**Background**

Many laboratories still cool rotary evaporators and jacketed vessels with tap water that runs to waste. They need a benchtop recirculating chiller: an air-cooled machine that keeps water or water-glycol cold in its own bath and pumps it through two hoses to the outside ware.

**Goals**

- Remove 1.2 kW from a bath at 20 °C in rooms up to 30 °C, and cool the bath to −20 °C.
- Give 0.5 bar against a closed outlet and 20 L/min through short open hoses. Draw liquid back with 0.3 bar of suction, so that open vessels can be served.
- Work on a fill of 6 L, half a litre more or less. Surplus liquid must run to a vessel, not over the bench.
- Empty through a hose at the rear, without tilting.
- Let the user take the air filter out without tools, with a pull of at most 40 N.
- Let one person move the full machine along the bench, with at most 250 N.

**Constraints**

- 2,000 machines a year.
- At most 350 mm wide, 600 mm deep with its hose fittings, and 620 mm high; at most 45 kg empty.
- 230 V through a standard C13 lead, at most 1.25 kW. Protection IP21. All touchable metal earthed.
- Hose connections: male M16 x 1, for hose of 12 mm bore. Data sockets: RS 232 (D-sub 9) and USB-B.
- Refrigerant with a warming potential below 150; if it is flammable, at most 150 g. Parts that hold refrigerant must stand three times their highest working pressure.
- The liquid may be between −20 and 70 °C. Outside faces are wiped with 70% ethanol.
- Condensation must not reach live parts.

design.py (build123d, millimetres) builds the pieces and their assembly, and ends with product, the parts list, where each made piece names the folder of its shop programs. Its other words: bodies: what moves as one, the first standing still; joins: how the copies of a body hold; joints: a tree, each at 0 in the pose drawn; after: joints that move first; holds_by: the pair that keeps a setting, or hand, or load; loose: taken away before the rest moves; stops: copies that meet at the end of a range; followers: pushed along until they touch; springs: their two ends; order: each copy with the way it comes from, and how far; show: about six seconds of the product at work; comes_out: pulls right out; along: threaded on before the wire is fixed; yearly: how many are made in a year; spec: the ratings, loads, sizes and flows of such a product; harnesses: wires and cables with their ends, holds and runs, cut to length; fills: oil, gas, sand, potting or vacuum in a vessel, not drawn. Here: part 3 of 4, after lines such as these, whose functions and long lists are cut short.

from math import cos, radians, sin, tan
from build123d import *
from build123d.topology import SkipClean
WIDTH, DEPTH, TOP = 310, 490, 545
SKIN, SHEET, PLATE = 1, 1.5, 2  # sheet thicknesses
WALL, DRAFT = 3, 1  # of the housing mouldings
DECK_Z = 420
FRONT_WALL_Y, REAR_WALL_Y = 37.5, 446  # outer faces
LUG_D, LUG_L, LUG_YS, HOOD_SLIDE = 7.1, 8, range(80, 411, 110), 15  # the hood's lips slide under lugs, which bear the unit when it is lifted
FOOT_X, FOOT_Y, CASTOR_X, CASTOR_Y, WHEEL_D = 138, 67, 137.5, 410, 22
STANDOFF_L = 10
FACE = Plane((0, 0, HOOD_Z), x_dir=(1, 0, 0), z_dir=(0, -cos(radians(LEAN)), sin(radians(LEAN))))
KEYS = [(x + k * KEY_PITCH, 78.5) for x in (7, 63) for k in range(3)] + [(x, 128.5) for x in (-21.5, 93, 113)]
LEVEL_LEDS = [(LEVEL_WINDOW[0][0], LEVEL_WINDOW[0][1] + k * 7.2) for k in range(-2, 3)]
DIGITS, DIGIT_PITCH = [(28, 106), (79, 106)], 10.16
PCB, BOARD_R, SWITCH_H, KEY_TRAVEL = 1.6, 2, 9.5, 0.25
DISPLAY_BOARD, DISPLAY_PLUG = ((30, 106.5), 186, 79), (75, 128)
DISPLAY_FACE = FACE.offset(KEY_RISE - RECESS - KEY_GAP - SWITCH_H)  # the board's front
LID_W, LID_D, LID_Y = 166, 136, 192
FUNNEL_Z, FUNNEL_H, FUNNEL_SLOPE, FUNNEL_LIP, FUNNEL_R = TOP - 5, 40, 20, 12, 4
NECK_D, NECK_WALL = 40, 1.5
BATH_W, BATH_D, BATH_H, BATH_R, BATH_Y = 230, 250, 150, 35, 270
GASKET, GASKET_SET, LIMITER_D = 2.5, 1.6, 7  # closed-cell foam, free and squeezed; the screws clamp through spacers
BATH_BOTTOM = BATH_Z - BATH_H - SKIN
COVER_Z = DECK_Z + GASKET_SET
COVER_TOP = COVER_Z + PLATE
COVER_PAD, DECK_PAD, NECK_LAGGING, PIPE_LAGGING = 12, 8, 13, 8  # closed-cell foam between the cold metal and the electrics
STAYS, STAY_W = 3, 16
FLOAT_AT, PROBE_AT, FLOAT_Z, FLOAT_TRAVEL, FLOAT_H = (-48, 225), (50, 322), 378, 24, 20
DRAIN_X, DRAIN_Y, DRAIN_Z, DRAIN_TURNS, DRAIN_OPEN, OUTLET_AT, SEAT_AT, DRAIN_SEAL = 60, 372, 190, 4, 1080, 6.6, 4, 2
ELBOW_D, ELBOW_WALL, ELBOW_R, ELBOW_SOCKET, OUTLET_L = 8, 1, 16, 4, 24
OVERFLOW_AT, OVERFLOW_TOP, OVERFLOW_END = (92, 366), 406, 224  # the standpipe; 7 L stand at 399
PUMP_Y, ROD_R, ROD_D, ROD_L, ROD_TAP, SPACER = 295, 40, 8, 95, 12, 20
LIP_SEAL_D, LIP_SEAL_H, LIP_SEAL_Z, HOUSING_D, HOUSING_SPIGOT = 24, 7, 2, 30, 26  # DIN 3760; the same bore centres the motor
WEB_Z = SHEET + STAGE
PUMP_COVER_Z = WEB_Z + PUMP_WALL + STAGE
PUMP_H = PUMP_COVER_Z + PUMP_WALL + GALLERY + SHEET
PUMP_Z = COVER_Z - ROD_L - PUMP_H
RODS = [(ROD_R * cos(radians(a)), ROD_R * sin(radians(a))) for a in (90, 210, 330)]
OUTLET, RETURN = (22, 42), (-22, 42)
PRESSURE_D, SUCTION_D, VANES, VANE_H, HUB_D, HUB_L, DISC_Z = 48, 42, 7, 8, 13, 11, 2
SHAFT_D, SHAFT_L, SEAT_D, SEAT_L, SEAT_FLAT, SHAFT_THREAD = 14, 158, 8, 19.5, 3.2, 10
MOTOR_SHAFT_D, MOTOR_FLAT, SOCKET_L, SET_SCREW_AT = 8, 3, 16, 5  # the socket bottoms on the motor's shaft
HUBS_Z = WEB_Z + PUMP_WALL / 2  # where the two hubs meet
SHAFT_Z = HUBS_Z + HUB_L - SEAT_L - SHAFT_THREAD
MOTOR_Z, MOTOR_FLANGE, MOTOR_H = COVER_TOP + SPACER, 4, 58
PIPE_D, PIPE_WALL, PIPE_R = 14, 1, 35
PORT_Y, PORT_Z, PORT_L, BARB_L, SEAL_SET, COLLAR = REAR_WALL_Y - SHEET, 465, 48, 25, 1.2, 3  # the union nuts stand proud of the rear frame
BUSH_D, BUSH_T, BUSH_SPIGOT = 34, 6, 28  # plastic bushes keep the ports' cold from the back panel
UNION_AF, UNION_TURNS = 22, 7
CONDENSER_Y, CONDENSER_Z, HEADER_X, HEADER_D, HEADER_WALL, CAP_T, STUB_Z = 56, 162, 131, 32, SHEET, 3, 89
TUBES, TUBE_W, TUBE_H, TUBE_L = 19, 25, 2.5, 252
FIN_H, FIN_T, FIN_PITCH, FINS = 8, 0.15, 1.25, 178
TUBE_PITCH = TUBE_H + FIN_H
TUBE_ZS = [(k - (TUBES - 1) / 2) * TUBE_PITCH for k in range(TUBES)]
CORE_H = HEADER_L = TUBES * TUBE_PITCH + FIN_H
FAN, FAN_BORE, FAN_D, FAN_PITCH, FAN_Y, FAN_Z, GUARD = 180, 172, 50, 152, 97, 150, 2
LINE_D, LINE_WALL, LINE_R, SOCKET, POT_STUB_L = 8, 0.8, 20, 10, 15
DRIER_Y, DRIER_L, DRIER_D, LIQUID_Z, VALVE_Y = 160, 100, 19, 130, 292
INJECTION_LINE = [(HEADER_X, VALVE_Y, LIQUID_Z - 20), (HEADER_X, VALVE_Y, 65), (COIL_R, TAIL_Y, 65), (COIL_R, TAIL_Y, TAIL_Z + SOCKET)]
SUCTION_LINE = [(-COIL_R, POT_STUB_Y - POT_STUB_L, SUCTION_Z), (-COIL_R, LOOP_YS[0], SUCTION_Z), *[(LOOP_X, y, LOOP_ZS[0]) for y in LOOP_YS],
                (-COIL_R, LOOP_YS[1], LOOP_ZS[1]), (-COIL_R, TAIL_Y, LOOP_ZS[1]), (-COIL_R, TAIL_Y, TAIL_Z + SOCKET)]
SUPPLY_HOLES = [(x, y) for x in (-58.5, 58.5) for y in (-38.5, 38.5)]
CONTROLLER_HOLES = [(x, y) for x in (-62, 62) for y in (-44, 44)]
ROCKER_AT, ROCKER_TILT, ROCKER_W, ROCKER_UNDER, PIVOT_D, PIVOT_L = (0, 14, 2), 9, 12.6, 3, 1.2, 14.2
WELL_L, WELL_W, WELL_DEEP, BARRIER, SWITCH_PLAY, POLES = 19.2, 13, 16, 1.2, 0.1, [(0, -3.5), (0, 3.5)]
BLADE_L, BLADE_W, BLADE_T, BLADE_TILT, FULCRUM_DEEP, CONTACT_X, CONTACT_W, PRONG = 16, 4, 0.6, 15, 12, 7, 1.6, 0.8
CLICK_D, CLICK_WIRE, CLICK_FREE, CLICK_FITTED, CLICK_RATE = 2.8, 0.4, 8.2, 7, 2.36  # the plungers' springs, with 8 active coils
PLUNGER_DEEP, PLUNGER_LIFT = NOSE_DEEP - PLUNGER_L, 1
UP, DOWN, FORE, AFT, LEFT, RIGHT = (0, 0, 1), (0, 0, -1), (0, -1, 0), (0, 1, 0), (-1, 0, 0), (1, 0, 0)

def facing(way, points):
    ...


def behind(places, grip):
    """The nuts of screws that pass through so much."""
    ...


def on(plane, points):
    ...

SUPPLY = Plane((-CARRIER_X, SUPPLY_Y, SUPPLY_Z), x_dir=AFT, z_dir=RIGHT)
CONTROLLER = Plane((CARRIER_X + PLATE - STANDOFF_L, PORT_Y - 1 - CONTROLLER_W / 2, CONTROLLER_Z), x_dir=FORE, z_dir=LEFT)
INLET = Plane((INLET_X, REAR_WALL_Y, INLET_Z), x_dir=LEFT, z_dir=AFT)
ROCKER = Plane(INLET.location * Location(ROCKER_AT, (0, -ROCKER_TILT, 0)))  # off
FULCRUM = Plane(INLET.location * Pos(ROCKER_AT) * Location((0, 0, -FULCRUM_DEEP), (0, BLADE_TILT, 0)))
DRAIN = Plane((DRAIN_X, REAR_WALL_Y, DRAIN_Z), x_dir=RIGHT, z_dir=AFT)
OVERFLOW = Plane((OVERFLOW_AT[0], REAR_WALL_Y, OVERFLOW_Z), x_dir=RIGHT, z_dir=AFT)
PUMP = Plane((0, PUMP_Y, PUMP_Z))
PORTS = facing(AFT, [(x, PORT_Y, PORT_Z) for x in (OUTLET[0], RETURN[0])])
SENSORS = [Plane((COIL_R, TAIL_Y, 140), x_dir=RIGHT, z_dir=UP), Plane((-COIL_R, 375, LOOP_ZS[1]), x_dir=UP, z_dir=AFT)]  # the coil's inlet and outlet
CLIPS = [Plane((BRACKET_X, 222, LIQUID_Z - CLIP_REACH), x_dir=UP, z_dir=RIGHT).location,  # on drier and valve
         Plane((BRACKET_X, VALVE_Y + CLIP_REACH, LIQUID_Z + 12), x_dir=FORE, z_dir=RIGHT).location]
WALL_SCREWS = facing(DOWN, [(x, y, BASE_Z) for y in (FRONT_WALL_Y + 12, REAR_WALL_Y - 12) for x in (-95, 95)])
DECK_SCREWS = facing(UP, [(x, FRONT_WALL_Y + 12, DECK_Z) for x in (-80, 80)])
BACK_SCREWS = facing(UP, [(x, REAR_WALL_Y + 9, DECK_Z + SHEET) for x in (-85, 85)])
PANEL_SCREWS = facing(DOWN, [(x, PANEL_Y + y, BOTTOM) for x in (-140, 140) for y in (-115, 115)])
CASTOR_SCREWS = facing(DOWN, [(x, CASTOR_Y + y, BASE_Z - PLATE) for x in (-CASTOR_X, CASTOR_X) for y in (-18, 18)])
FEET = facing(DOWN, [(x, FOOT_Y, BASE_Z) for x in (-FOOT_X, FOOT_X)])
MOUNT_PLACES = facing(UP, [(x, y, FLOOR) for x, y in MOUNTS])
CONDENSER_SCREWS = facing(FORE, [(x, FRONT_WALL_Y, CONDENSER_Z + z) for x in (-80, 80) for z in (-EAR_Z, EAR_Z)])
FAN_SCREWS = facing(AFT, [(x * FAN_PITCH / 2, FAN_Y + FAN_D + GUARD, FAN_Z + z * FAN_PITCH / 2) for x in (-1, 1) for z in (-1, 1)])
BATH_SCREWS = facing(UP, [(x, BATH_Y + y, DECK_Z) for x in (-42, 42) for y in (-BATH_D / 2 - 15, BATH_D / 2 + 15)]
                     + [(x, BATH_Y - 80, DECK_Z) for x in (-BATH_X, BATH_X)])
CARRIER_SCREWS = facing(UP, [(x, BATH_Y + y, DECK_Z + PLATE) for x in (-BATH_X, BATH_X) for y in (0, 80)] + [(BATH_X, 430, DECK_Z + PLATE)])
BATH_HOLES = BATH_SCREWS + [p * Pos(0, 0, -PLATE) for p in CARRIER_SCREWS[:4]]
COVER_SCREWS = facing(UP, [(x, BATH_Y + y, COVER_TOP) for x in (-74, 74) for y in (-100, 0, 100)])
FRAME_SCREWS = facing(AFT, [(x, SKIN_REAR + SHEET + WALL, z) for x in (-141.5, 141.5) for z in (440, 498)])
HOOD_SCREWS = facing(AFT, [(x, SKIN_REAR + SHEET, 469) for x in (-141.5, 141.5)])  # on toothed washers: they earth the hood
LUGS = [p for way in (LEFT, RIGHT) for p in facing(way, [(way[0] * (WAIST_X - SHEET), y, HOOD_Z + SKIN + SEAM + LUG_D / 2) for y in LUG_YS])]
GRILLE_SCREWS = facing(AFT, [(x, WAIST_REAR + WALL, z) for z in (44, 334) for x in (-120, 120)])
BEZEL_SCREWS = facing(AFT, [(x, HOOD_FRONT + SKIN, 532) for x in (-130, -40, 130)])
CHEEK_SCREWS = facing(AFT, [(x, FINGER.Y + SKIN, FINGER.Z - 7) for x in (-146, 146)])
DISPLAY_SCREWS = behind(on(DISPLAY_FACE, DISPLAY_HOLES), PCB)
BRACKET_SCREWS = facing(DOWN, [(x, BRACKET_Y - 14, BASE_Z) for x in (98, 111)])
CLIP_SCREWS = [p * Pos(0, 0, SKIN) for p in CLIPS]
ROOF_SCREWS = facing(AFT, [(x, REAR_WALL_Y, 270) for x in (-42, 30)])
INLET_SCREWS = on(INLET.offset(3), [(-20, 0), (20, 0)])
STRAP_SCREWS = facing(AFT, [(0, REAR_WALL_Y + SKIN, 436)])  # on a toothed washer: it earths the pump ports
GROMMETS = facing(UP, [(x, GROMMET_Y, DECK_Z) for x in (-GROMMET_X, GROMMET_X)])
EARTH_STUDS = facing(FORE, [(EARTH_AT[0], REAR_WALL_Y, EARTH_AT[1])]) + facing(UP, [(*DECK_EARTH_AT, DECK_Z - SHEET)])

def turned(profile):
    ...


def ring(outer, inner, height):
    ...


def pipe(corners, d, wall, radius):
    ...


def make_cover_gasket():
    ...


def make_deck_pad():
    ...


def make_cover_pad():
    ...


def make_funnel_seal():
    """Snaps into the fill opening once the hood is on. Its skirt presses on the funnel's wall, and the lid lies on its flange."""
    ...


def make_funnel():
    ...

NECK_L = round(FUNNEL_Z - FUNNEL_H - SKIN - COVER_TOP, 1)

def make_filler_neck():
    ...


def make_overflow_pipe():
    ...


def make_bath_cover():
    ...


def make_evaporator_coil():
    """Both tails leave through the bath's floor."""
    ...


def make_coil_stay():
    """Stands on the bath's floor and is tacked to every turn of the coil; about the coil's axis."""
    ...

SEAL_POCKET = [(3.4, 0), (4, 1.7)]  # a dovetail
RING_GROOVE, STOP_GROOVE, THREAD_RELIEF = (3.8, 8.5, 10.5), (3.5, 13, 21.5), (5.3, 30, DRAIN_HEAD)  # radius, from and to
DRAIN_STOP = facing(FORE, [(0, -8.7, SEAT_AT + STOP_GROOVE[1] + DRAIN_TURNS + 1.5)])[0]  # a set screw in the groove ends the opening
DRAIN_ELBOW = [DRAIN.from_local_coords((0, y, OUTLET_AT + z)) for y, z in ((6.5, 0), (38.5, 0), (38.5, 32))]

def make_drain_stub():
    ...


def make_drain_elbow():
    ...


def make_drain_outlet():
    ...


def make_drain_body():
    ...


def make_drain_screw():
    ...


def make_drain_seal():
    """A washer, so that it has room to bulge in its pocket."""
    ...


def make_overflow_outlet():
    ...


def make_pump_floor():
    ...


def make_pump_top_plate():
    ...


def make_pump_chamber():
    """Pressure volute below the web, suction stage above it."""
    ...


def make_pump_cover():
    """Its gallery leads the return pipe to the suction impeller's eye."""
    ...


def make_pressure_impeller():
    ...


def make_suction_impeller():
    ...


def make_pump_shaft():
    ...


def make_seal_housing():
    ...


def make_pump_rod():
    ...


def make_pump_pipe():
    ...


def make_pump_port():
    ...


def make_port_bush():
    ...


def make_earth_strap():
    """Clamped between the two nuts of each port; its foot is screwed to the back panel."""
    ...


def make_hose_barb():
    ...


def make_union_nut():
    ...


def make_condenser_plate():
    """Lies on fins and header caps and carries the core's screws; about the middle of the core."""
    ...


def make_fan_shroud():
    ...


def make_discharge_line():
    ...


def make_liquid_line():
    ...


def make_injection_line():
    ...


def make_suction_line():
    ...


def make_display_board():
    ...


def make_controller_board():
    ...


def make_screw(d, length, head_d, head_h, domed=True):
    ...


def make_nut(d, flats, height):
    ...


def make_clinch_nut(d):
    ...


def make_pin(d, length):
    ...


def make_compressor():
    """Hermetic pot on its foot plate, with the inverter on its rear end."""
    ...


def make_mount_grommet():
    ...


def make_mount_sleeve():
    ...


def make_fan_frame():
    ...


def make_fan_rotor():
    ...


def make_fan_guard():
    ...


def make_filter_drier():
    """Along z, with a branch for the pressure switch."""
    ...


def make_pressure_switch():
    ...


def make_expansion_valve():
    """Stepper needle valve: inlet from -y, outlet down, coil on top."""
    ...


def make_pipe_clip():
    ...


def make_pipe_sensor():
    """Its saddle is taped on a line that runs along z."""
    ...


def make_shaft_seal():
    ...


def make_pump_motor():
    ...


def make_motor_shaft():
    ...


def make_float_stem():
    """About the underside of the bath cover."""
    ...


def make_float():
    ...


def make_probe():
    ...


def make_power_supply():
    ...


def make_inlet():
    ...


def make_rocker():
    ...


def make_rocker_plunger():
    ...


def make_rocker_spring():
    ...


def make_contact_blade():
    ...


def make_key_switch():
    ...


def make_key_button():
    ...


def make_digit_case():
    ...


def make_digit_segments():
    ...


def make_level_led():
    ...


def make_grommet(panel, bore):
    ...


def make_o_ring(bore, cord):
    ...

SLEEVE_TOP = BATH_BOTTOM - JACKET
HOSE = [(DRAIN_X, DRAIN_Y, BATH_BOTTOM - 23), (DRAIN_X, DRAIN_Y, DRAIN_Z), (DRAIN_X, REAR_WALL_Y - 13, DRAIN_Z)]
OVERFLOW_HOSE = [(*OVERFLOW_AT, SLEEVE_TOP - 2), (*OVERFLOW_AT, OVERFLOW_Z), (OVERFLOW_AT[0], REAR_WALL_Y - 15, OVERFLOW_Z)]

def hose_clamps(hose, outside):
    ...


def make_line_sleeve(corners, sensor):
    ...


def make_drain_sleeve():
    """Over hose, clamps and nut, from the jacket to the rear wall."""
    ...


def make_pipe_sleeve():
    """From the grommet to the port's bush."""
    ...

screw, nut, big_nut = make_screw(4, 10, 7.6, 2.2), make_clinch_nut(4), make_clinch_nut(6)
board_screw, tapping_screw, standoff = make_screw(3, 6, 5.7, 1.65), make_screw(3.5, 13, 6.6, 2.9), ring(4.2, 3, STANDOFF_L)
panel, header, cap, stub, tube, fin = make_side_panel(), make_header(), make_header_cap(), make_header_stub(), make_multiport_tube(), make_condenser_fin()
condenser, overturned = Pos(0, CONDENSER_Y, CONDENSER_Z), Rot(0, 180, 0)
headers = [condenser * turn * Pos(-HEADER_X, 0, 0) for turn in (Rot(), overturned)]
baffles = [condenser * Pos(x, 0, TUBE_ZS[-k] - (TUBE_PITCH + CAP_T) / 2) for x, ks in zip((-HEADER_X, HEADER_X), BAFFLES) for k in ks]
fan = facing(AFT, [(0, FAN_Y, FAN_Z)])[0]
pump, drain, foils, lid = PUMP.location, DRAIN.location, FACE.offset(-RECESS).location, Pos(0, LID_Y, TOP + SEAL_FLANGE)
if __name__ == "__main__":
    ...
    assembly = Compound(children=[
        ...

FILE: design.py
        Pos(*OVERFLOW_AT, OVERFLOW_END) * make_overflow_pipe(),  # Overflow pipe-1
        Pos() * pipe(OVERFLOW_HOSE, 17.6, 2, PIPE_R),  # Overflow hose-1
        *[p for p in hose_clamps(OVERFLOW_HOSE, 17.6)],  # Overflow clamp
        OVERFLOW.location * make_overflow_outlet(),  # Overflow outlet-1
        OVERFLOW.location * Pos(0, 0, -SHEET - 8) * make_nut(16, 24, 8),  # Overflow nut-1
        Pos() * make_evaporator_coil(),  # Evaporator coil-1
        *[Location((0, BATH_Y, 0), (0, 0, 90 + 360 / STAYS * k)) * make_coil_stay() for k in range(STAYS)],  # Coil stay
        Pos(0, BATH_Y, DECK_Z + (GASKET_SET - GASKET) / 2) * make_cover_gasket(),  # Cover gasket-1
        *[p * ring(LIMITER_D, 4.3, GASKET_SET) for p in behind(BATH_HOLES, SHEET) + behind(COVER_SCREWS, PLATE)],  # Gasket spacer
        Pos(0, 0, COVER_Z) * make_bath_cover(),  # Bath cover-1
        Pos(0, 0, COVER_TOP) * make_cover_pad(),  # Cover pad-1
        Pos(0, BATH_Y, DECK_Z) * make_deck_pad(),  # Deck pad-1
        Pos(0, LID_Y, COVER_TOP) * make_filler_neck(),  # Filler neck-1
        Pos(0, LID_Y, COVER_TOP + COVER_PAD) * ring(NECK_D + 2 * NECK_LAGGING, NECK_D, NECK_L - COVER_PAD),  # Neck sleeve-1
        Pos(0, LID_Y, FUNNEL_Z) * make_funnel(),  # Funnel-1
        Pos(0, LID_Y, TOP) * make_funnel_seal(),  # Funnel seal-1
        Pos(*FLOAT_AT, COVER_Z) * make_float_stem(),  # Level stem-1
        Pos(*FLOAT_AT, FLOAT_Z) * make_float(),  # Level float-1
        Pos(*FLOAT_AT, COVER_TOP) * make_nut(10, 16, 5),  # Level nut-1
        Pos(*PROBE_AT, COVER_TOP) * make_probe(),  # Temperature probe-1
        Pos(*PROBE_AT, COVER_Z - 4) * make_nut(8, 13, 4),  # Probe nut-1
        facing(DOWN, [(DRAIN_X, DRAIN_Y, BATH_BOTTOM)])[0] * make_drain_stub(),  # Drain stub-1
        Pos() * pipe(HOSE, 12, 2, 25),  # Drain hose-1
        *[p for p in hose_clamps(HOSE, 12)],  # Hose clamp
        Pos() * make_drain_sleeve(),  # Drain sleeve-1
        drain * make_drain_body(),  # Drain body-1
        Pos() * make_drain_elbow(),  # Drain elbow-1
        facing(AFT, DRAIN_ELBOW[-1:])[0] * Pos(0, 0, -ELBOW_SOCKET) * make_drain_outlet(),  # Drain outlet-1
        drain * Pos(0, 0, SEAT_AT) * make_drain_screw(),  # Drain screw-1
        drain * DRAIN_STOP * make_pin(3, -5),  # Drain stop screw, thread lock-1
        drain * Pos(0, 0, SEAT_AT + SEAL_POCKET[-1][1] - DRAIN_SEAL) * make_drain_seal(),  # Drain seal-1
        drain * Pos(0, 0, SEAT_AT + 9.5) * make_o_ring(7.5, 1.5),  # Drain O-ring-1
        drain * Pos(0, 0, -SHEET - 6) * make_nut(12, 18, 6),  # Drain nut-1
        pump * make_pump_floor(),  # Pump floor-1
        pump * Pos(0, 0, WEB_Z) * make_pump_chamber(),  # Pump chamber-1
        pump * Pos(0, 0, PUMP_COVER_Z) * make_pump_cover(),  # Pump cover-1
        pump * Pos(0, 0, PUMP_H - SHEET) * make_pump_top_plate(),  # Pump top plate-1
        pump * Location((0, 0, HUBS_Z), (180, 0, 0)) * make_pressure_impeller(),  # Pressure impeller-1
        pump * Pos(0, 0, HUBS_Z) * make_suction_impeller(),  # Suction impeller-1
        pump * Pos(0, 0, SHAFT_Z) * make_pump_shaft(),  # Pump shaft-1
        pump * Pos(0, 0, HUBS_Z - HUB_L - 5.2) * make_nut(6, 10, 5.2),  # Impeller nut, thread lock-1
        pump * facing(RIGHT, [(MOTOR_FLAT + 4, 0, SHAFT_Z + SHAFT_L - SET_SCREW_AT)])[0] * make_pin(3, -4),  # Shaft set screw, thread lock-1
        *[p * make_pump_rod() for p in on(PUMP.offset(PUMP_H), RODS)],  # Pump rod
        *[p * make_screw(4, 50, 7, 4, False) for p in behind(on(PUMP, RODS), 0)],  # Pump screw, thread lock
        *[p * ring(8, 4.3, SPACER) for p in on(PUMP.offset(COVER_TOP - PUMP_Z), RODS)],  # Motor spacer
        *[p * make_screw(4, 35, 7, 4, False) for p in on(PUMP.offset(MOTOR_Z + MOTOR_FLANGE - PUMP_Z), RODS)],  # Motor screw, thread lock
        Pos(0, PUMP_Y, COVER_TOP) * make_seal_housing(),  # Seal housing-1
        Pos(0, PUMP_Y, COVER_TOP + LIP_SEAL_Z) * make_shaft_seal(),  # Shaft seal-1
        Pos(0, PUMP_Y, MOTOR_Z) * make_pump_motor(),  # Pump motor-1
        Pos(0, PUMP_Y, MOTOR_Z) * make_motor_shaft(),  # Motor shaft-1
        *[Pos(x, 0, 0) * make_pump_pipe() for x in (OUTLET[0], RETURN[0])],  # Pump pipe
        *[p * make_grommet(PLATE, PIPE_D) for p in on(PUMP.offset(COVER_TOP - PUMP_Z), (OUTLET, RETURN))],  # Pipe grommet
        *[Pos(x, 0, 0) * make_pipe_sleeve() for x in (OUTLET[0], RETURN[0])],  # Pipe sleeve
        *[p * make_pump_port() for p in PORTS],  # Pump port
        *[p * make_port_bush() for p in PORTS + behind(PORTS, -SHEET)],  # Port bush
        *[p * Pos(0, 0, SHEET + BUSH_T + z) * make_nut(16, 24, 8) for z in (0, 8 + SKIN) for p in PORTS],  # Port nut
        Pos() * make_earth_strap(),  # Earth strap-1
        *[p * Pos(0, 0, PORT_L + SEAL_SET - 1.5) * ring(13.5, 11, 1.5) for p in PORTS],  # Port seal
        *[p * Pos(0, 0, PORT_L) * make_hose_barb() for p in PORTS],  # Hose barb
        *[p * Pos(0, 0, PORT_L - UNION_TURNS) * make_union_nut() for p in PORTS],  # Union nut
        *[p * header for p in headers],  # Header
        *[p * turn * Pos(0, 0, HEADER_L / 2 - CAP_T) * cap for p in headers for turn in (Rot(), overturned)],  # Header cap
        *[p * cap for p in baffles],  # Header baffle
        *[p * facing(AFT, [(0, HEADER_D / 2 - 3, STUB_Z)])[0] * stub for p in headers],  # Header stub
        *[condenser * Pos(0, 0, z) * tube for z in TUBE_ZS],  # Multiport tube
        *[condenser * Pos(-(FINS - 1) * FIN_PITCH / 2, -TUBE_W / 2, k * TUBE_PITCH - CORE_H / 2) * fin for k in range(TUBES + 1)],  # Condenser fin
        *[condenser * turn * make_condenser_plate() for turn in (Rot(), overturned)],  # Condenser plate
        Pos() * make_fan_shroud(),  # Fan shroud-1
        fan * make_fan_frame(),  # Fan frame-1
        fan * make_fan_rotor(),  # Fan rotor-1
        fan * Pos(0, 0, FAN_D) * make_fan_guard(),  # Fan guard-1
        Pos() * make_compressor(),  # Compressor-1
        *[p * make_mount_grommet() for p in MOUNT_PLACES],  # Mount grommet
        *[p * make_mount_sleeve() for p in MOUNT_PLACES],  # Mount sleeve
        *[p * Pos(0, 0, 19.5) * make_screw(6, 30, 10, 6, False) for p in MOUNT_PLACES],  # Mount screw, thread lock
        *[p * big_nut for p in behind(MOUNT_PLACES + FEET, PLATE)],  # Base nut M6
        Pos() * make_discharge_line(),  # Discharge line-1
        Pos() * make_liquid_line(),  # Liquid line-1
        Pos() * make_injection_line(),  # Injection line-1
        Pos() * make_suction_line(),  # Suction line-1
        facing(AFT, [(HEADER_X, DRIER_Y, LIQUID_Z)])[0] * make_filter_drier(),  # Filter drier-1
        Pos(HEADER_X, DRIER_Y + 30, LIQUID_Z + 22 - SOCKET) * make_pressure_switch(),  # Pressure switch-1
        Pos(HEADER_X, VALVE_Y, LIQUID_Z) * make_expansion_valve(),  # Expansion valve-1
        *[p * make_pipe_clip() for p in CLIPS],  # Pipe clip
        *[p.location * make_pipe_sensor() for p in SENSORS],  # Pipe sensor

        Pos() * make_line_sleeve([Vector(SUCTION_LINE[0]) + (0, -SOCKET, 0), *SUCTION_LINE[1:-1]], SENSORS[1]),  # Suction sleeve-1
        Pos() * make_line_sleeve([Vector(INJECTION_LINE[0]) + (0, 0, -SOCKET), *INJECTION_LINE[1:-1]], SENSORS[0]),  # Injection sleeve-1
        on(DISPLAY_FACE.offset(-PCB), DISPLAY_BOARD[:1])[0] * make_display_board(),  # Display board-1
        *[p * make_key_switch() for p in on(DISPLAY_FACE, KEYS)],  # Key switch
        *[p * make_key_button() for p in on(DISPLAY_FACE, KEYS)],  # Key button
        *[p * make_digit_case() for p in on(DISPLAY_FACE, DIGITS)],  # Digit display
        *[p * make_digit_segments() for p in on(DISPLAY_FACE, DIGITS)],  # Digit LED
        *[p * make_level_led() for p in on(DISPLAY_FACE, LEVEL_LEDS)],  # Level LED
        CONTROLLER.location * make_controller_board(),  # Controller board-1
        *[p * standoff for p in on(CONTROLLER.offset(-STANDOFF_L), CONTROLLER_HOLES)],  # Standoff
        *[p * board_screw for p in on(CONTROLLER.offset(PCB), CONTROLLER_HOLES)],  # Board screw
        SUPPLY.location * make_power_supply(),  # Power supply-1
        *[p * make_screw(3, 4, 5.7, 1.65) for p in behind(on(SUPPLY, SUPPLY_HOLES), PLATE)],  # Supply screw
        INLET.location * make_inlet(),  # Mains inlet-1
        ROCKER.location * make_rocker(),  # Mains rocker-1
        *[p * make_rocker_spring() for p in on(ROCKER.offset(-PLUNGER_DEEP), POLES)],  # Rocker spring
        *[p * make_rocker_plunger() for p in on(ROCKER.offset(-PLUNGER_DEEP), POLES)],  # Rocker plunger
        *[p * make_contact_blade() for p in on(FULCRUM, POLES)],  # Contact blade
        *[p * turned([(0, 0), (3.35, 0), (1.5, -1.85), (1.5, -10), (0, -10)]) for p in INLET_SCREWS],  # Inlet screw
        *[p * make_clinch_nut(3) for p in behind(INLET_SCREWS, 3 + SHEET)],  # Inlet nut
        *[p * make_pin(4, 12) for p in EARTH_STUDS],  # Earth stud
        *[p * ring(8, 4.3, 0.5) for p in [p * Pos(0, 0, SHEET) for p in EARTH_STUDS] + HOOD_SCREWS + STRAP_SCREWS],  # Earth washer
        *[EARTH_STUDS[k] * Pos(0, 0, SHEET + z) * make_nut(4, 7, 3.2) for k, z in ((0, 1.3), (1, 1.3), (0, 5.3))],  # Earth nut
        *[p * ring(LUG_D, 4, LUG_L) for p in LUGS],  # Hood lug
        *[p * make_grommet(SHEET, 15) for p in GROMMETS],  # Grommet
        *[p * tapping_screw for p in BEZEL_SCREWS + CHEEK_SCREWS],  # Bezel screw
        *[p * make_screw(2.9, 8, 5.5, 2.4) for p in DISPLAY_SCREWS],  # Display screw
        *[p * screw for p in BRACKET_SCREWS + CLIP_SCREWS],  # Bracket screw
        *[p * screw for p in ROOF_SCREWS],  # Roof screw
        *[p * screw for p in WALL_SCREWS],  # Wall screw
        *[p * screw for p in DECK_SCREWS + BACK_SCREWS],  # Deck screw
        *[p * screw for p in PANEL_SCREWS],  # Panel screw
        *[p * screw for p in CASTOR_SCREWS],  # Castor screw
        *[p * screw for p in CONDENSER_SCREWS],  # Condenser screw
        *[p * make_screw(4, 60, 7, 4, False) for p in FAN_SCREWS],  # Fan screw, thread lock
        *[p * screw for p in BATH_SCREWS],  # Bath screw
        *[p * screw for p in CARRIER_SCREWS],  # Carrier screw
        *[p * screw for p in COVER_SCREWS],  # Cover screw
        *[p * Pos(0, 0, 0.5) * screw for p in HOOD_SCREWS],  # Hood screw
        STRAP_SCREWS[0] * Pos(0, 0, 0.5) * screw,  # Strap screw-1
        *[p * screw for p in FRAME_SCREWS],  # Frame screw
        *[p * screw for p in GRILLE_SCREWS],  # Grille screw
        *[p * nut for p in behind(PANEL_SCREWS, SKIN + PLATE) + behind(CASTOR_SCREWS, 2 * PLATE) + behind(GRILLE_SCREWS[:2], WALL + PLATE)],  # Base nut
        *[p * nut for p in behind(WALL_SCREWS[:2], PLATE + SHEET) + behind(DECK_SCREWS, 2 * SHEET)],  # Front wall nut
        *[p * nut for p in behind(WALL_SCREWS[2:], PLATE + SHEET) + behind(BACK_SCREWS, 3 * SHEET)],  # Rear wall nut
        *[p * nut for p in behind(CONDENSER_SCREWS, 3 * SHEET) + behind(FAN_SCREWS, GUARD + FAN_D + SHEET)],  # Shroud nut
        *[p * nut for p in behind(BATH_HOLES, SHEET + GASKET_SET + SKIN)],  # Bath nut
        *[p * nut for p in behind(COVER_SCREWS, PLATE + GASKET_SET + SHEET) + behind(GRILLE_SCREWS[2:], WALL + SHEET) + behind(CARRIER_SCREWS[4:], PLATE + SHEET)],  # Deck nut
        *[p * nut for p in behind(FRAME_SCREWS, WALL + SHEET + SKIN) + behind(HOOD_SCREWS, SHEET + SKIN)],  # Hood nut
        *[p * nut for p in behind(BRACKET_SCREWS, 2 * PLATE) + behind(CLIPS, PLATE)],  # Bracket nut
        *[p * nut for p in behind(ROOF_SCREWS, 2 * SHEET)],  # Roof nut
        behind(STRAP_SCREWS, SKIN + SHEET)[0] * nut,  # Strap nut-1
    ])


def made(material, finish, *names, **more):
    return {n: {"folder": n.lower().replace(" ", "_"), "material": material, "finish": finish, **more} for n in names}


def bought(unit, material, finish, **more):
    return {"bought": unit, "material": material, "finish": finish, **more}


def thread(male, d, pitch, start, end, at=(0, 0)):
    return [{"male": male, "d": d, "pitch": pitch, "from": [*at, start], "to": [*at, end]}]


def copies(name, last, first=1):
    return [f"{name}-{k}" for k in range(first, last + 1)]


def put(names, way=None, travel=40, **more):
    step = {"put": [names] if isinstance(names, str) else names, **more}
    return {**step, "from": way, "travel": travel} if way else step


def group(name, *steps):
    return {"group": name, "steps": list(steps)}


def joined(names, host, how):
    return [[n, host, how] for n in ([names] if isinstance(names, str) else names)]


def spot(plane, *point):
    return list(plane.from_local_coords(point))


def plug(ref, board="Controller board-1", **more):
    return {"board": board, "ref": ref, **more}


def lead(unit, at, out, by="lead", **more):
    return {"on": unit, "by": by, "at": list(at), "out": out, **more}


def terminals(unit, by, out, **pins):
    return lead(unit, sum(map(Vector, pins.values()), Vector()) / len(pins), out, by, pins=pins, row=RIGHT)


def wires(start, end, size, nets, colours, amps, first=1):
    return [[net, f"{start}.{first + k}", f"{end}.{1 + k}", f"{size} {colour}", amps] for k, (net, colour) in enumerate(zip(nets.split(), colours.split()))]


def harness(name, ends, runs, conductors, **holds):
    return {"name": name, "after": "@back panel", "ends": ends, "holds": holds, "runs": runs, "wires": conductors}


def act(name, joint, to, grip, at, by, curve, hold="Base-1"):
    return {"act": name, "joint": joint, "from": 0, "to": to, "grip": grip, "at": list(at), "hold": hold, "by": by, "curve": curve, "source": "worked"}


BLUE, STEEL, V4A = "#5f82c4 plastic", "stainless steel", "stainless steel 316"
OUTWARD, INWARD = list(FACE.z_dir), list(-FACE.z_dir)
COMPRESSOR = "hermetic compressor R290, variable speed, with inverter 230 V 950 W, overload cut-out and mounts"
FAN_UNIT, MOTOR_UNIT = "EC axial fan 180 x 180 x 50, 24 V 30 W, 520 m3/h", "brushless motor with driver, 24 V 90 W, 4600 rpm, ball bearings, shaft 8"
INLET_UNIT = f"IEC C14 inlet module with two-pole switch, 5 N, and fuse 10 A, wired inside; rocker springs {CLICK_RATE} N/mm, free length {CLICK_FREE}"
LEVEL_UNIT, CASTOR_UNIT = "reed chain level sensor with float 26 x 20, M10 x 1", "fixed castor, wheel 22 x 13, 30 kg"
SWITCH_UNIT, DIGIT_UNIT = "tactile switch 6 x 6 x 9.5, surface mount, 1.6 N", "LED display, four digits 10 mm, orange, common cathode"
TERMINALS = [spot(SUPPLY, 71, 9.5 * k - 40.75, 17) for k in range(7)]  # L, N, PE, 0 V twice, 24 V twice
MAINS = {"L": "1.0 mm2 brown", "N": "1.0 mm2 blue", "PE": "1.0 mm2 green-yellow"}
UNDER_BATH = SLEEVE_TOP - 4

product = {
    "name": "Benchtop recirculating chiller",
    "yearly": 2000,
    "pieces": {
        **made("galvanised steel DX51D", "zinc steel", "Base", "Front wall", "Rear wall", "Fan shroud", "Supply carrier", "Board carrier", "Drip roof", "Valve bracket"),
        **made("stainless steel 304", STEEL, "Side panel", "Hood", "Back panel", "Earth strap"),
        **made(V4A, STEEL, "Deck", "Bath", "Bath cover", "Funnel", "Filler neck", "Evaporator coil", "Pump floor", "Pump top plate", "Pump pipe",
               "Pump rod", "Hose barb", "Drain stub", "Drain elbow", "Drain outlet", "Overflow pipe", "Coil stay", "Seal housing"),
        **made(V4A, STEEL, "Pump shaft", threads=thread(True, 6, 1, 0, SHAFT_THREAD - 2)),
        **made(V4A, STEEL, "Pump port", threads=thread(True, 16, 1, 2 - BUSH_T, PORT_L)),
        **made(V4A, STEEL, "Overflow outlet", threads=thread(True, 16, 1, -14, -2)),
        **made(V4A, STEEL, "Union nut", threads=thread(False, 16, 1, 0, 8.5)),
        **made(V4A, STEEL, "Drain body", threads=thread(True, 12, 1, -12, -2) + thread(False, 12, 1, 25, 34)),
        **made(V4A, STEEL, "Drain screw", threads=thread(True, 12, 1, STOP_GROOVE[2], THREAD_RELIEF[1])),
        **made("PC-ABS V0", BLUE, "Bezel", "Front flap", "Rear grille"),
        **made("PC-ABS V0", "#9a9d9c plastic", "Rear frame", "Lid"),
        **made("ABS", "black plastic", "Lid grip", "Filter frame"),
        **made("PEEK", "#b59c78 plastic", "Pump chamber", "Pump cover", "Pressure impeller", "Suction impeller"),
        **made("PET", "#688bcb plastic", "Key foil", flexible=True),
        **made("PET", "#688bcb plastic", "Level foil"),
        **made("PET", "white plastic", "Name strip"),
        **made("PC", "#2b2220 clear", "Display window"),
        **made("PC", "clear", "Level window"),
        **made("foam", "dark grey foam", "Bath jacket", "Lid plug", "Bath gasket", "Cover gasket", "Cover pad", "Deck pad"),
        **made("rubber EPDM", "black rubber", "Funnel seal"),
        **made("acetal (POM)", "black plastic", "Port bush"),
        **made("rubber FKM", "black rubber", "Drain seal"),
        **made("aluminium 3003 brazing sheet", "aluminium", "Header", "Header cap", "Condenser fin", "Condenser plate"),
        **made("aluminium 3003 brazing sheet", "aluminium", "Header baffle", folder="header_cap"),
        **made("aluminium 6063-T6", "aluminium", "Header stub"),
        **made("copper", "copper", "Discharge line", "Liquid line", "Injection line", "Suction line"),
        **made("FR4", "black", "Display board"),
        **made("FR4", "green", "Controller board"),
        "Multiport tube": bought("multiport tube 25 x 2.5 x 252", "aluminium 3003-H14", "aluminium"),
        "Compressor": bought(COMPRESSOR, "mild steel S235", "black paint", grams=11000),
        "Mount grommet": bought(COMPRESSOR, "rubber", "black rubber"),
        "Mount sleeve": bought(COMPRESSOR, "mild steel S235", "zinc steel"),
        "Fan frame": bought(FAN_UNIT, "PBT-GF30", "black plastic", grams=520),
        "Fan rotor": bought(FAN_UNIT, "PBT-GF30", "black plastic", grams=280),
        "Fan guard": bought("wire finger guard for a 180 fan", "mild steel S235", "chrome"),
        "Earth washer": bought("toothed lock washer DIN 6798 A 4.3", "spring steel", "zinc steel"),
        "Filter drier": bought("filter drier 19 x 100 with service branch, 8 mm solder ends", "copper", "copper", grams=60),
        "Pressure switch": bought("high-pressure switch 21 bar, sealed, 6 mm solder tube", "copper", "brass", grams=40),
        "Expansion valve": bought("electronic expansion valve, unipolar stepper 24 V 4 W, 8 mm solder ends", "copper", "brass", grams=170),
        "Suction sleeve": bought("foam pipe insulation tape, suction line", "foam", "black foam"),
        "Injection sleeve": bought("foam pipe insulation tape, injection line", "foam", "black foam"),
        "Pipe sleeve": bought("foam pipe insulation tape, pump pipe", "foam", "black foam"),
        "Neck sleeve": bought("foam pipe insulation tape, filler neck", "foam", "black foam"),
        "Drain sleeve": bought("foam pipe insulation tape, drain hose", "foam", "black foam"),
        "Pipe sensor": bought("NTC pipe sensor 10k with saddle for 8 mm tube, sealed", "PA6", "black plastic", grams=2),
        "Pipe clip": bought("one-hole pipe clip 19, 12 wide", "steel DC01", "zinc steel"),
        "Shaft seal": bought("rotary shaft seal DIN 3760 A 14 x 24 x 7, FKM, stainless spring, greased", "rubber FKM", "black rubber"),
        "Pump motor": bought(MOTOR_UNIT, "aluminium 6061-T6", "black paint", grams=620),
        "Motor shaft": bought(MOTOR_UNIT, "stainless steel 303", STEEL),
        "Motor spacer": bought("round spacer, bore 4.3, outside 8, 20 long, stainless", "stainless steel 304", STEEL),
        "Gasket spacer": bought("round spacer, bore 4.3, outside 7, 1.6 long, stainless", "stainless steel 304", STEEL),
        "Light pipe": bought("round light pipe 3 x 8", "PC", "#8fe03a clear"),
        "Level stem": bought(LEVEL_UNIT, V4A, STEEL, threads=thread(True, 10, 1, 0, 12)),
        "Level float": bought(LEVEL_UNIT, V4A, STEEL, grams=6),
        "Temperature probe": bought("Pt100 probe 3 x 100, M8 x 1", V4A, STEEL, threads=thread(True, 8, 1, 0, -10)),
        "Drain hose": bought("FKM hose 8 x 12", "rubber FKM", "black rubber", tube=12),
        "Hose clamp": bought("ear clamp 12, stainless", "stainless steel 304", STEEL),
        "Overflow hose": bought("FKM hose 13 x 17", "rubber FKM", "black rubber", tube=17),
        "Overflow clamp": bought("ear clamp 18, stainless", "stainless steel 304", STEEL),
        "Port seal": bought("flat seal 13.5 x 11 x 1.5, FKM", "rubber FKM", "black rubber"),
        "Drain O-ring": {"bought": "ORING 7.5x1.5", "material": "rubber FKM"},
        "Filter mesh": bought("air filter mesh, polyester, 70% open", "fabric", "black fabric", grams=5),
        "Flap magnet": {"bought": "MAGNET 6x3"},
        "Filter magnet": {"bought": "MAGNET 4x2"},
        "Foot": bought("conical rubber foot 30 x 26 with stud M6, 40 kg", "rubber", "black rubber", threads=thread(True, 6, 1, 0, -10)),
        "Castor fork": bought(CASTOR_UNIT, "steel DC01", "zinc steel"),
        "Castor wheel": bought(CASTOR_UNIT, "PA6", "black plastic"),
        "Power supply": bought("enclosed power supply 24 V 150 W, 6.5 A, 159 x 97 x 30", "aluminium", "aluminium", grams=480,
                               threads=[t for p in SUPPLY_HOLES for t in thread(False, 3, 0.5, 0, 2.6, p)]),
        "Mains inlet": bought(INLET_UNIT, "PA6 V0", "black plastic", grams=28),
        "Mains rocker": bought(INLET_UNIT, "PC V0", "black plastic", grams=1.5),
        "Rocker spring": bought(INLET_UNIT, "spring steel", "steel", grams=0.07),
        "Rocker plunger": bought(INLET_UNIT, "PA6 V0", "white plastic", grams=0.04),
        "Contact blade": bought(INLET_UNIT, "brass C260", "silver", grams=0.32),
        "Key switch": bought(SWITCH_UNIT, "PA6", "black plastic", grams=0.25),
        "Key button": bought(SWITCH_UNIT, "acetal (POM)", "grey plastic", grams=0.088),
        "Digit display": bought(DIGIT_UNIT, "PBT-GF30", "black plastic"),
        "Digit LED": bought(DIGIT_UNIT, "PC", "#ff7a40 plastic"),
        "Level LED": bought("rectangular LED 2 x 5, green", "PC", "#8fe03a plastic"),
        "Grommet": bought("rubber grommet for a 20 mm hole, 20 x 15, 1.5 mm panel", "rubber", "black rubber", grams=1.9, flexible=True),
        "Pipe grommet": bought("rubber grommet for a 20 mm hole, 20 x 14, 2 mm panel, EPDM", "rubber EPDM", "black rubber", grams=2.1, flexible=True),
        **{f"{n} screw": {"bought": "ISO7380 M4x10", "finish": STEEL}
           for n in ("Wall", "Deck", "Panel", "Castor", "Condenser", "Bath", "Carrier", "Cover", "Hood", "Frame", "Grille", "Bracket", "Roof", "Strap")},
        **{f"{n} nut": {"bought": "CLINCH M4"} for n in ("Base", "Front wall", "Rear wall", "Shroud", "Bracket", "Roof")},
        **{f"{n} nut": {"bought": "CLINCH M4", "finish": STEEL} for n in ("Bath", "Deck", "Hood", "Strap")},
        "Hood lug": {"bought": "STANDOFF M4x8", "finish": STEEL},
        **{name: {"bought": size, "material": V4A, "finish": STEEL} for name, size in (
            ("Pump screw, thread lock", "ISO4762 M4x50"), ("Motor screw, thread lock", "ISO4762 M4x35"), ("Impeller nut, thread lock", "ISO4032 M6"),
            ("Shaft set screw, thread lock", "ISO4026 M3x4"), ("Port nut", "ISO4035 M16x1"), ("Drain nut", "ISO4035 M12x1"),
            ("Overflow nut", "ISO4035 M16x1"), ("Drain stop screw, thread lock", "ISO4026 M3x5"), ("Level nut", "ISO4035 M10x1"), ("Probe nut", "ISO4035 M8x1"))},
        **{name: {"bought": size} for name, size in (
            ("Fan screw, thread lock", "ISO4762 M4x60"), ("Mount screw, thread lock", "ISO4762 M6x30"), ("Base nut M6", "CLINCH M6"), ("Standoff", "STANDOFF M3x10"),
            ("Board screw", "ISO7380 M3x6"), ("Supply screw", "ISO7380 M3x4"), ("Inlet screw", "ISO10642 M3x10"), ("Inlet nut", "CLINCH M3"),
            ("Earth stud", "STUD M4x12"), ("Earth nut", "ISO4032 M4"), ("Bezel screw", "TAPPING 3.5x13"), ("Display screw", "TAPPING 2.9x8"))},
    },
    "bodies": {
        "frame": ["Base-1"],
        "lid": ["Lid-1", "Lid grip-1", "Lid plug-1"],
        "flap": ["Front flap-1", *copies("Flap magnet", 4)],
        "filter": ["Filter frame-1", "Filter mesh-1", *copies("Filter magnet", 2)],
        "pump": ["Motor shaft-1", "Pump shaft-1", "Pressure impeller-1", "Suction impeller-1", "Impeller nut, thread lock-1", "Shaft set screw, thread lock-1"],
        "fan": ["Fan rotor-1"], "float": ["Level float-1"], "rocker": ["Mains rocker-1", *copies("Rocker spring", 2)],
        **{f"plunger {k}": [f"Rocker plunger-{k}"] for k in (1, 2)}, **{f"blade {k}": [f"Contact blade-{k}"] for k in (1, 2)},
        "drain": ["Drain screw-1", "Drain seal-1", "Drain O-ring-1"],
        **{f"castor {k}": [f"Castor wheel-{k}"] for k in (1, 2)},
        **{f"union {k}": [f"Union nut-{k}"] for k in (1, 2)},  # barb and seal come off with the nut
        **{f"key {k}": [f"Key button-{k}"] for k in range(1, len(KEYS) + 1)},  # the foil's pad bends with each
    },
    "joins": [
        *joined(copies("Base nut", 10) + copies("Base nut M6", 6), "Base-1", "press"),
        *joined(copies("Front wall nut", 4), "Front wall-1", "press"), *joined(copies("Rear wall nut", 4), "Rear wall-1", "press"),
        *joined(copies("Shroud nut", 8), "Fan shroud-1", "press"), *joined(copies("Bath nut", 10), "Bath-1", "press"),
        *joined(copies("Deck nut", 9) + copies("Hood lug", 8) + ["Earth stud-2"], "Deck-1", "press"), *joined(copies("Hood nut", 6), "Hood-1", "press"),
        *joined(copies("Inlet nut", 2) + ["Strap nut-1", "Earth stud-1"], "Back panel-1", "press"),
        *joined(copies("Standoff", 4), "Board carrier-1", "press"),
        *joined(copies("Bracket nut", 4), "Valve bracket-1", "press"), *joined(copies("Roof nut", 2), "Drip roof-1", "press"),
        # furnace-brazed condenser
        *[j for h in (1, 2) for j in joined(copies("Multiport tube", TUBES) + copies("Header cap", 2 * h, 2 * h - 1) + copies("Header baffle", 2 * h, 2 * h - 1)
                                             + [f"Header stub-{h}"], f"Header-{h}", "braze")],
        *[j for k in range(1, TUBES + 1) for j in joined(copies("Condenser fin", k + 1, k), f"Multiport tube-{k}", "braze")],
        *joined([f"Condenser fin-{TUBES + 1}", "Header cap-1", "Header cap-4"], "Condenser plate-1", "braze"),
        *joined(["Condenser fin-1", "Header cap-2", "Header cap-3"], "Condenser plate-2", "braze"),
        *joined(["Compressor-1", "Header stub-1"], "Discharge line-1", "solder"), *joined(["Header stub-2", "Filter drier-1"], "Liquid line-1", "solder"),
        *joined(["Pressure switch-1", "Expansion valve-1"], "Filter drier-1", "solder"),
        *joined(["Expansion valve-1", "Evaporator coil-1"], "Injection line-1", "solder"), *joined(["Evaporator coil-1", "Compressor-1"], "Suction line-1", "solder"),
        *joined(["Suction sleeve-1", "Injection sleeve-1"], "Evaporator coil-1", "glue"),
        *[[f"Pipe sleeve-{k}", f"Pump pipe-{k}", "glue"] for k in (1, 2)],
        ["Neck sleeve-1", "Filler neck-1", "glue"], ["Drain sleeve-1", "Drain hose-1", "glue"], ["Cover pad-1", "Bath cover-1", "glue"], ["Deck pad-1", "Deck-1", "glue"],
        ["Pipe sensor-1", "Injection line-1", "glue"], ["Pipe sensor-2", "Suction line-1", "glue"],  # aluminium tape, under the foam
        ["Pipe clip-1", "Filter drier-1", "clamp"], ["Pipe clip-2", "Expansion valve-1", "clamp"],
        # TIG welds of the liquid side; a jig holds the funnel to the cover
        *joined(["Evaporator coil-1", "Drain stub-1", "Overflow pipe-1"], "Bath-1", "weld"), *joined(["Bath cover-1", "Funnel-1"], "Filler neck-1", "weld"),
        *[j for stay in copies("Coil stay", STAYS) for j in joined(["Bath-1", "Evaporator coil-1"], stay, "weld")],
        *[[f"Pump port-{k}", f"Pump pipe-{k}", "weld"] for k in (1, 2)], ["Seal housing-1", "Bath cover-1", "weld"],
        *joined(["Drain body-1", "Drain outlet-1"], "Drain elbow-1", "weld"),
        ["Drain seal-1", "Drain screw-1", "press"], ["Shaft seal-1", "Seal housing-1", "press"], *[[f"Port seal-{k}", f"Hose barb-{k}", "press"] for k in (1, 2)],
        *joined(copies("Hose clamp", 2), "Drain hose-1", "clamp"), *joined(copies("Overflow clamp", 2), "Overflow hose-1", "clamp"),
        ["Bath jacket-1", "Bath-1", "glue"], ["Funnel seal-1", "Hood-1", "snap"], ["Lid plug-1", "Lid-1", "glue"], ["Lid grip-1", "Lid-1", "snap"],
        *joined(["Filter mesh-1", *copies("Filter magnet", 2)], "Filter frame-1", "glue"), *joined(copies("Flap magnet", 4), "Front flap-1", "glue"),
        *joined(["Key foil-1", "Level foil-1", "Name strip-1", "Display window-1", "Level window-1", "Light pipe-1"], "Bezel-1", "glue"),
        *joined(copies("Key switch", len(KEYS)) + copies("Digit display", 2) + copies("Level LED", 5), "Display board-1", "solder"),
    ],
    "joints": [
        {"name": "lid", "type": "slide", "on": "frame", "moves": "lid", "at": [0, LID_Y, TOP], "axis": UP, "range": [0, 60], "loose": True},
        {"name": "flap", "type": "slide", "on": "frame", "moves": "flap", "at": [0, 0, CONDENSER_Z], "axis": FORE, "range": [0, 120], "loose": True,
         "holds_by": ["Flap magnet-1", "Front wall-1"]},  # all four magnets hold
        {"name": "filter", "type": "slide", "on": "frame", "moves": "filter", "at": [0, FRONT_WALL_Y, CONDENSER_Z], "axis": FORE, "range": [0, 40],
         "loose": True, "after": {"flap": 120}, "holds_by": ["Filter magnet-1", "Front wall-1"]},  # both magnets hold
        {"name": "pump", "type": "hinge", "on": "frame", "moves": "pump", "at": [0, PUMP_Y, MOTOR_Z], "axis": UP},
        {"name": "fan", "type": "hinge", "on": "frame", "moves": "fan", "at": [0, FAN_Y, FAN_Z], "axis": AFT},
        {"name": "float", "type": "slide", "on": "frame", "moves": "float", "at": [*FLOAT_AT, FLOAT_Z], "axis": UP, "range": [-FLOAT_TRAVEL, FLOAT_TRAVEL], "holds_by": "load"},
        {"name": "rocker", "type": "hinge", "on": "frame", "moves": "rocker", "at": spot(INLET, *ROCKER_AT), "axis": UP, "range": [0, 2 * ROCKER_TILT],
         "holds_by": ["Rocker plunger-1", "Contact blade-1"]},  # both poles hold
        *[{"name": f"plunger {k}", "type": "slide", "on": "rocker", "moves": f"plunger {k}", "at": spot(ROCKER, *p, -PLUNGER_DEEP), "axis": list(ROCKER.z_dir),
           "range": [0, PLUNGER_LIFT]} for k, p in enumerate(POLES, 1)],
        *[{"name": f"blade {k}", "type": "hinge", "on": "frame", "moves": f"blade {k}", "at": spot(FULCRUM, *p, 0), "axis": DOWN, "range": [0, 2 * BLADE_TILT]}
          for k, p in enumerate(POLES, 1)],
        {"name": "drain", "type": "screw", "on": "frame", "moves": "drain", "at": spot(DRAIN, 0, 0, 30), "axis": AFT, "pitch": 1,
         "range": [0, 360 * DRAIN_TURNS]},
        *[{"name": f"castor {k}", "type": "hinge", "on": "frame", "moves": f"castor {k}", "at": [x, CASTOR_Y, WHEEL_D / 2], "axis": RIGHT}
          for k, x in enumerate((-CASTOR_X, CASTOR_X), 1)],
        *[{"name": f"union {k}", "type": "screw", "on": "frame", "moves": f"union {k}", "at": list(p.position), "axis": AFT, "pitch": 1,
           "range": [0, 360 * UNION_TURNS], "comes_out": True} for k, p in enumerate(PORTS, 1)],
        *[{"name": f"key {k}", "type": "slide", "on": "frame", "moves": f"key {k}", "at": spot(FACE, *p, 0), "axis": INWARD, "range": [0, KEY_TRAVEL]}
          for k, p in enumerate(KEYS, 1)],
    ],
    "stops": [
        {"joint": "float", "at": -FLOAT_TRAVEL, "between": ["Level float-1", "Level stem-1"]},
        {"joint": "float", "at": FLOAT_TRAVEL, "between": ["Level float-1", "Level stem-1"]},
        {"joint": "drain", "at": 0, "between": ["Drain screw-1", "Drain body-1"]},
        {"joint": "drain", "at": 360 * DRAIN_TURNS, "between": ["Drain screw-1", "Drain stop screw, thread lock-1"]},
        *[{"joint": "rocker", "at": at, "between": ["Mains rocker-1", "Mains inlet-1"]} for at in (0, 2 * ROCKER_TILT)],
        *[{"joint": f"blade {k}", "at": at, "between": [f"Contact blade-{k}", "Mains inlet-1"]} for k in (1, 2) for at in (0, 2 * BLADE_TILT)],
    ],
    "followers": [
        *[{"joint": f"plunger {k}", "between": [f"Rocker plunger-{k}", f"Contact blade-{k}"], "toward": -1} for k in (1, 2)],
        *[{"joint": f"blade {k}", "between": [f"Contact blade-{k}", f"Rocker plunger-{k}"], "toward": 1} for k in (1, 2)],  # it tips as the plunger passes the fulcrum
    ],
    "springs": [{"copy": f"Rocker spring-{k}", "from": [f"plunger {k}", spot(ROCKER, *p, -PLUNGER_DEEP)], "to": ["rocker", spot(ROCKER, *p, CLICK_FITTED - PLUNGER_DEEP)]}
                for k, p in enumerate(POLES, 1)],
    "order": [  # the earth nuts go on after the ring terminals of the mains harness
        *[group(f"header {k}", put(f"Header-{k}"), put(f"Header baffle-{2 * k - 1}", UP, 130), put(f"Header baffle-{2 * k}", DOWN, 130)) for k in (1, 2)],
        group("condenser", put("@header 1"), put(copies("Multiport tube", TUBES), RIGHT), put("@header 2", RIGHT), put(copies("Condenser fin", TUBES + 1), FORE),
              put(["Header cap-1", "Header cap-4"], UP), put(["Header cap-2", "Header cap-3"], DOWN), put("Condenser plate-1", UP), put("Condenser plate-2", DOWN),
              put(copies("Header stub", 2), AFT)),
        group("bath", put("Bath-1"), put(copies("Bath nut", 10), DOWN), put("Drain stub-1", DOWN), put(copies("Coil stay", STAYS), UP, 160), put("Evaporator coil-1", UP, 270),
              put("Overflow pipe-1", DOWN, 230), put("Bath jacket-1", DOWN, 270)),
        group("deck", put("Deck-1"), put(copies("Deck nut", 6) + ["Deck nut-9"], DOWN), put(copies("Deck nut", 8, 7), FORE), put(copies("Grommet", 2), UP, 10),
              put(copies("Hood lug", 4), RIGHT, 20), put(copies("Hood lug", 8, 5), LEFT, 20), put("Earth stud-2", DOWN), put("Earth washer-2", UP), put("Earth nut-2", UP),
              put("Bath gasket-1", DOWN, 110), put(copies("Gasket spacer", 10), DOWN, 110), put("@bath", DOWN, 110), put(copies("Bath screw", 6), UP)),
        group("motor", put(["Pump motor-1", "Motor shaft-1"]), put("Pump shaft-1", DOWN), put("Shaft set screw, thread lock-1", RIGHT)),
        *[group(f"pipe {k}", put(f"Pump pipe-{k}"), put(f"Pump port-{k}", AFT)) for k in (1, 2)],
        *[group(f"barb {k}", put(f"Hose barb-{k}"), put(f"Port seal-{k}", FORE)) for k in (1, 2)],
        group("pump", put("Bath cover-1"), put("Seal housing-1", UP), put("Filler neck-1", UP), put("Funnel-1", UP),
              put("Shaft seal-1", UP), put(copies("Pipe grommet", 2), UP, 10), put(["Level stem-1", "Level float-1"], DOWN), put("Level nut-1", UP, 15),
              put("Temperature probe-1", UP, 130), put("Probe nut-1", DOWN, 110), put("Cover pad-1", path=[[0, 0, 25], [0, 250, 0]]),
              put("@pipe 1", UP, 130), put("@pipe 2", UP, 130), put(copies("Pump rod", 3), DOWN, 110),
              put(copies("Motor spacer", 3), UP, 110), put("@motor", UP, 270), put(copies("Motor screw, thread lock", 3), UP, 100),
              put("Pump top plate-1", DOWN, 60), put("Pump cover-1", DOWN, 60), put("Suction impeller-1", DOWN), put("Pump chamber-1", DOWN, 50),
              put("Pressure impeller-1", DOWN), put("Impeller nut, thread lock-1", DOWN), put("Pump floor-1", DOWN), put(copies("Pump screw, thread lock", 3), DOWN, 60),
              put(copies("Pipe sleeve", 2) + ["Neck sleeve-1"], in_place="wound")),
        group("drain valve", put("Drain body-1"), put("Drain elbow-1", DOWN), put("Drain outlet-1", AFT),
              group("spindle", put("Drain screw-1"), put("Drain seal-1", FORE), put("Drain O-ring-1", FORE)), put("@spindle", AFT),
              put("Drain stop screw, thread lock-1", UP)),
        group("hose", put("Drain hose-1"), put("Hose clamp-1", UP), put("Hose clamp-2", AFT)),  # the clamps are pinched once the hose is on
        group("overflow hose", put("Overflow hose-1"), put("Overflow clamp-1", UP), put("Overflow clamp-2", AFT)),
        group("bracket", put("Valve bracket-1"), put(copies("Bracket nut", 2), UP, 130), put(copies("Bracket nut", 4, 3), LEFT)),
        group("roof", put("Drip roof-1"), put(copies("Roof nut", 2), FORE)),
        group("front wall", put("Front wall-1"), put(copies("Front wall nut", 2), UP), put(copies("Front wall nut", 4, 3), DOWN)),
        group("rear wall", put("Rear wall-1"), put(copies("Rear wall nut", 2), UP), put(copies("Rear wall nut", 4, 3), DOWN),
              put("@roof", FORE), put(copies("Roof screw", 2), AFT)),
        group("shroud", put("Fan shroud-1"), put(copies("Shroud nut", 4), AFT), put(copies("Shroud nut", 8, 5), FORE),
              put(["Fan frame-1", "Fan rotor-1"], AFT), put("Fan guard-1", AFT), put(copies("Fan screw, thread lock", 4), AFT, 65)),
        group("supply", put("Supply carrier-1"), put("Power supply-1", RIGHT), put(copies("Supply screw", 4), LEFT)),
        group("controller", put("Board carrier-1"), put(copies("Standoff", 4), RIGHT), put("Controller board-1", LEFT), put(copies("Board screw", 4), LEFT)),
        group("back panel", put("Back panel-1"), put(copies("Inlet nut", 2) + ["Strap nut-1"], FORE), put("Earth stud-1", AFT), put("Earth washer-1", FORE), put("Earth nut-1", FORE),
              put("Earth nut-3", FORE), put(["Mains inlet-1", "Mains rocker-1", *copies("Rocker spring", 2), *copies("Rocker plunger", 2), *copies("Contact blade", 2)], AFT),
              put(copies("Inlet screw", 2), AFT)),
        group("display", put("Display board-1"), put(copies("Key switch", len(KEYS)) + copies("Key button", len(KEYS)), OUTWARD),
              put(copies("Digit display", 2) + copies("Digit LED", 2), OUTWARD), put(copies("Level LED", 5), OUTWARD)),
        group("bezel", put("Bezel-1"), put(["Display window-1", "Level window-1"], OUTWARD), put(["Key foil-1", "Level foil-1", "Name strip-1"], OUTWARD),
              put("Light pipe-1", OUTWARD), put("@display", INWARD), put(copies("Display screw", 6), INWARD)),
        group("hood", put("Hood-1"), *[put([f"Hood nut-{k}" for k in ks], path=[[0, -20, 0], [x, 0, 0], [0, 0, -140]]) for ks, x in (((1, 2, 5), 30), ((3, 4, 6), -30))],
              put("@bezel", FORE), put(copies("Bezel screw", 5), AFT)),
        group("lid", put("Lid-1"), put("Lid grip-1", UP), put("Lid plug-1", DOWN)),
        group("flap", put("Front flap-1"), put(copies("Flap magnet", 4), AFT)),
        group("filter", put("Filter frame-1"), put("Filter mesh-1", FORE), put(copies("Filter magnet", 2), AFT)),
        put("Base-1"), put(copies("Base nut", 8) + copies("Base nut M6", 6, 5), UP), put(copies("Base nut", 10, 9), FORE), put(copies("Base nut M6", 4), DOWN),
        put(copies("Foot", 2), DOWN), put(copies("Castor fork", 2) + copies("Castor wheel", 2), DOWN), put(copies("Castor screw", 4), DOWN),
        put("@front wall", UP), put(copies("Wall screw", 2), DOWN), put("@condenser", path=[[0, 60, 0], [0, 0, 400]]), put("@shroud", AFT, 70), put(copies("Condenser screw", 4), FORE),
        put(["Compressor-1", *copies("Mount grommet", 4), *copies("Mount sleeve", 4)], UP, 400), put(copies("Mount screw, thread lock", 4), UP, 200),
        put("@bracket", UP, 200), put(copies("Bracket screw", 2), DOWN),
        put("Discharge line-1", path=[[0, 12, 0], [-120, 0, 0]]), put("Liquid line-1", AFT), put("Filter drier-1", AFT), put("Pressure switch-1", UP),
        put("Expansion valve-1", AFT), put("Injection line-1", path=[[0, 0, -12], [0, 35, 0], [100, 0, 0]]), put("Suction line-1", path=[[0, -12, 0], [-120, 0, 0]]),
        put(copies("Pipe clip", 2), RIGHT), put(copies("Bracket screw", 4, 3), RIGHT),
        put("@rear wall", UP, 400), put(copies("Wall screw", 4, 3), DOWN), put("@deck", UP, 420), put(copies("Deck screw", 2), UP),
        put("Pipe sensor-1", RIGHT, 70), put("Pipe sensor-2", path=[[0, 0, 20], [-80, 0, 0]]), put(["Suction sleeve-1", "Injection sleeve-1"], in_place="wound"),
        put("Drain nut-1", path=[[0, -22, 0], [120, 0, 0]]), put("@hose", path=[[0, 0, -20], [55, 0, 0], [0, -14, 0], [80, 0, 0]]),
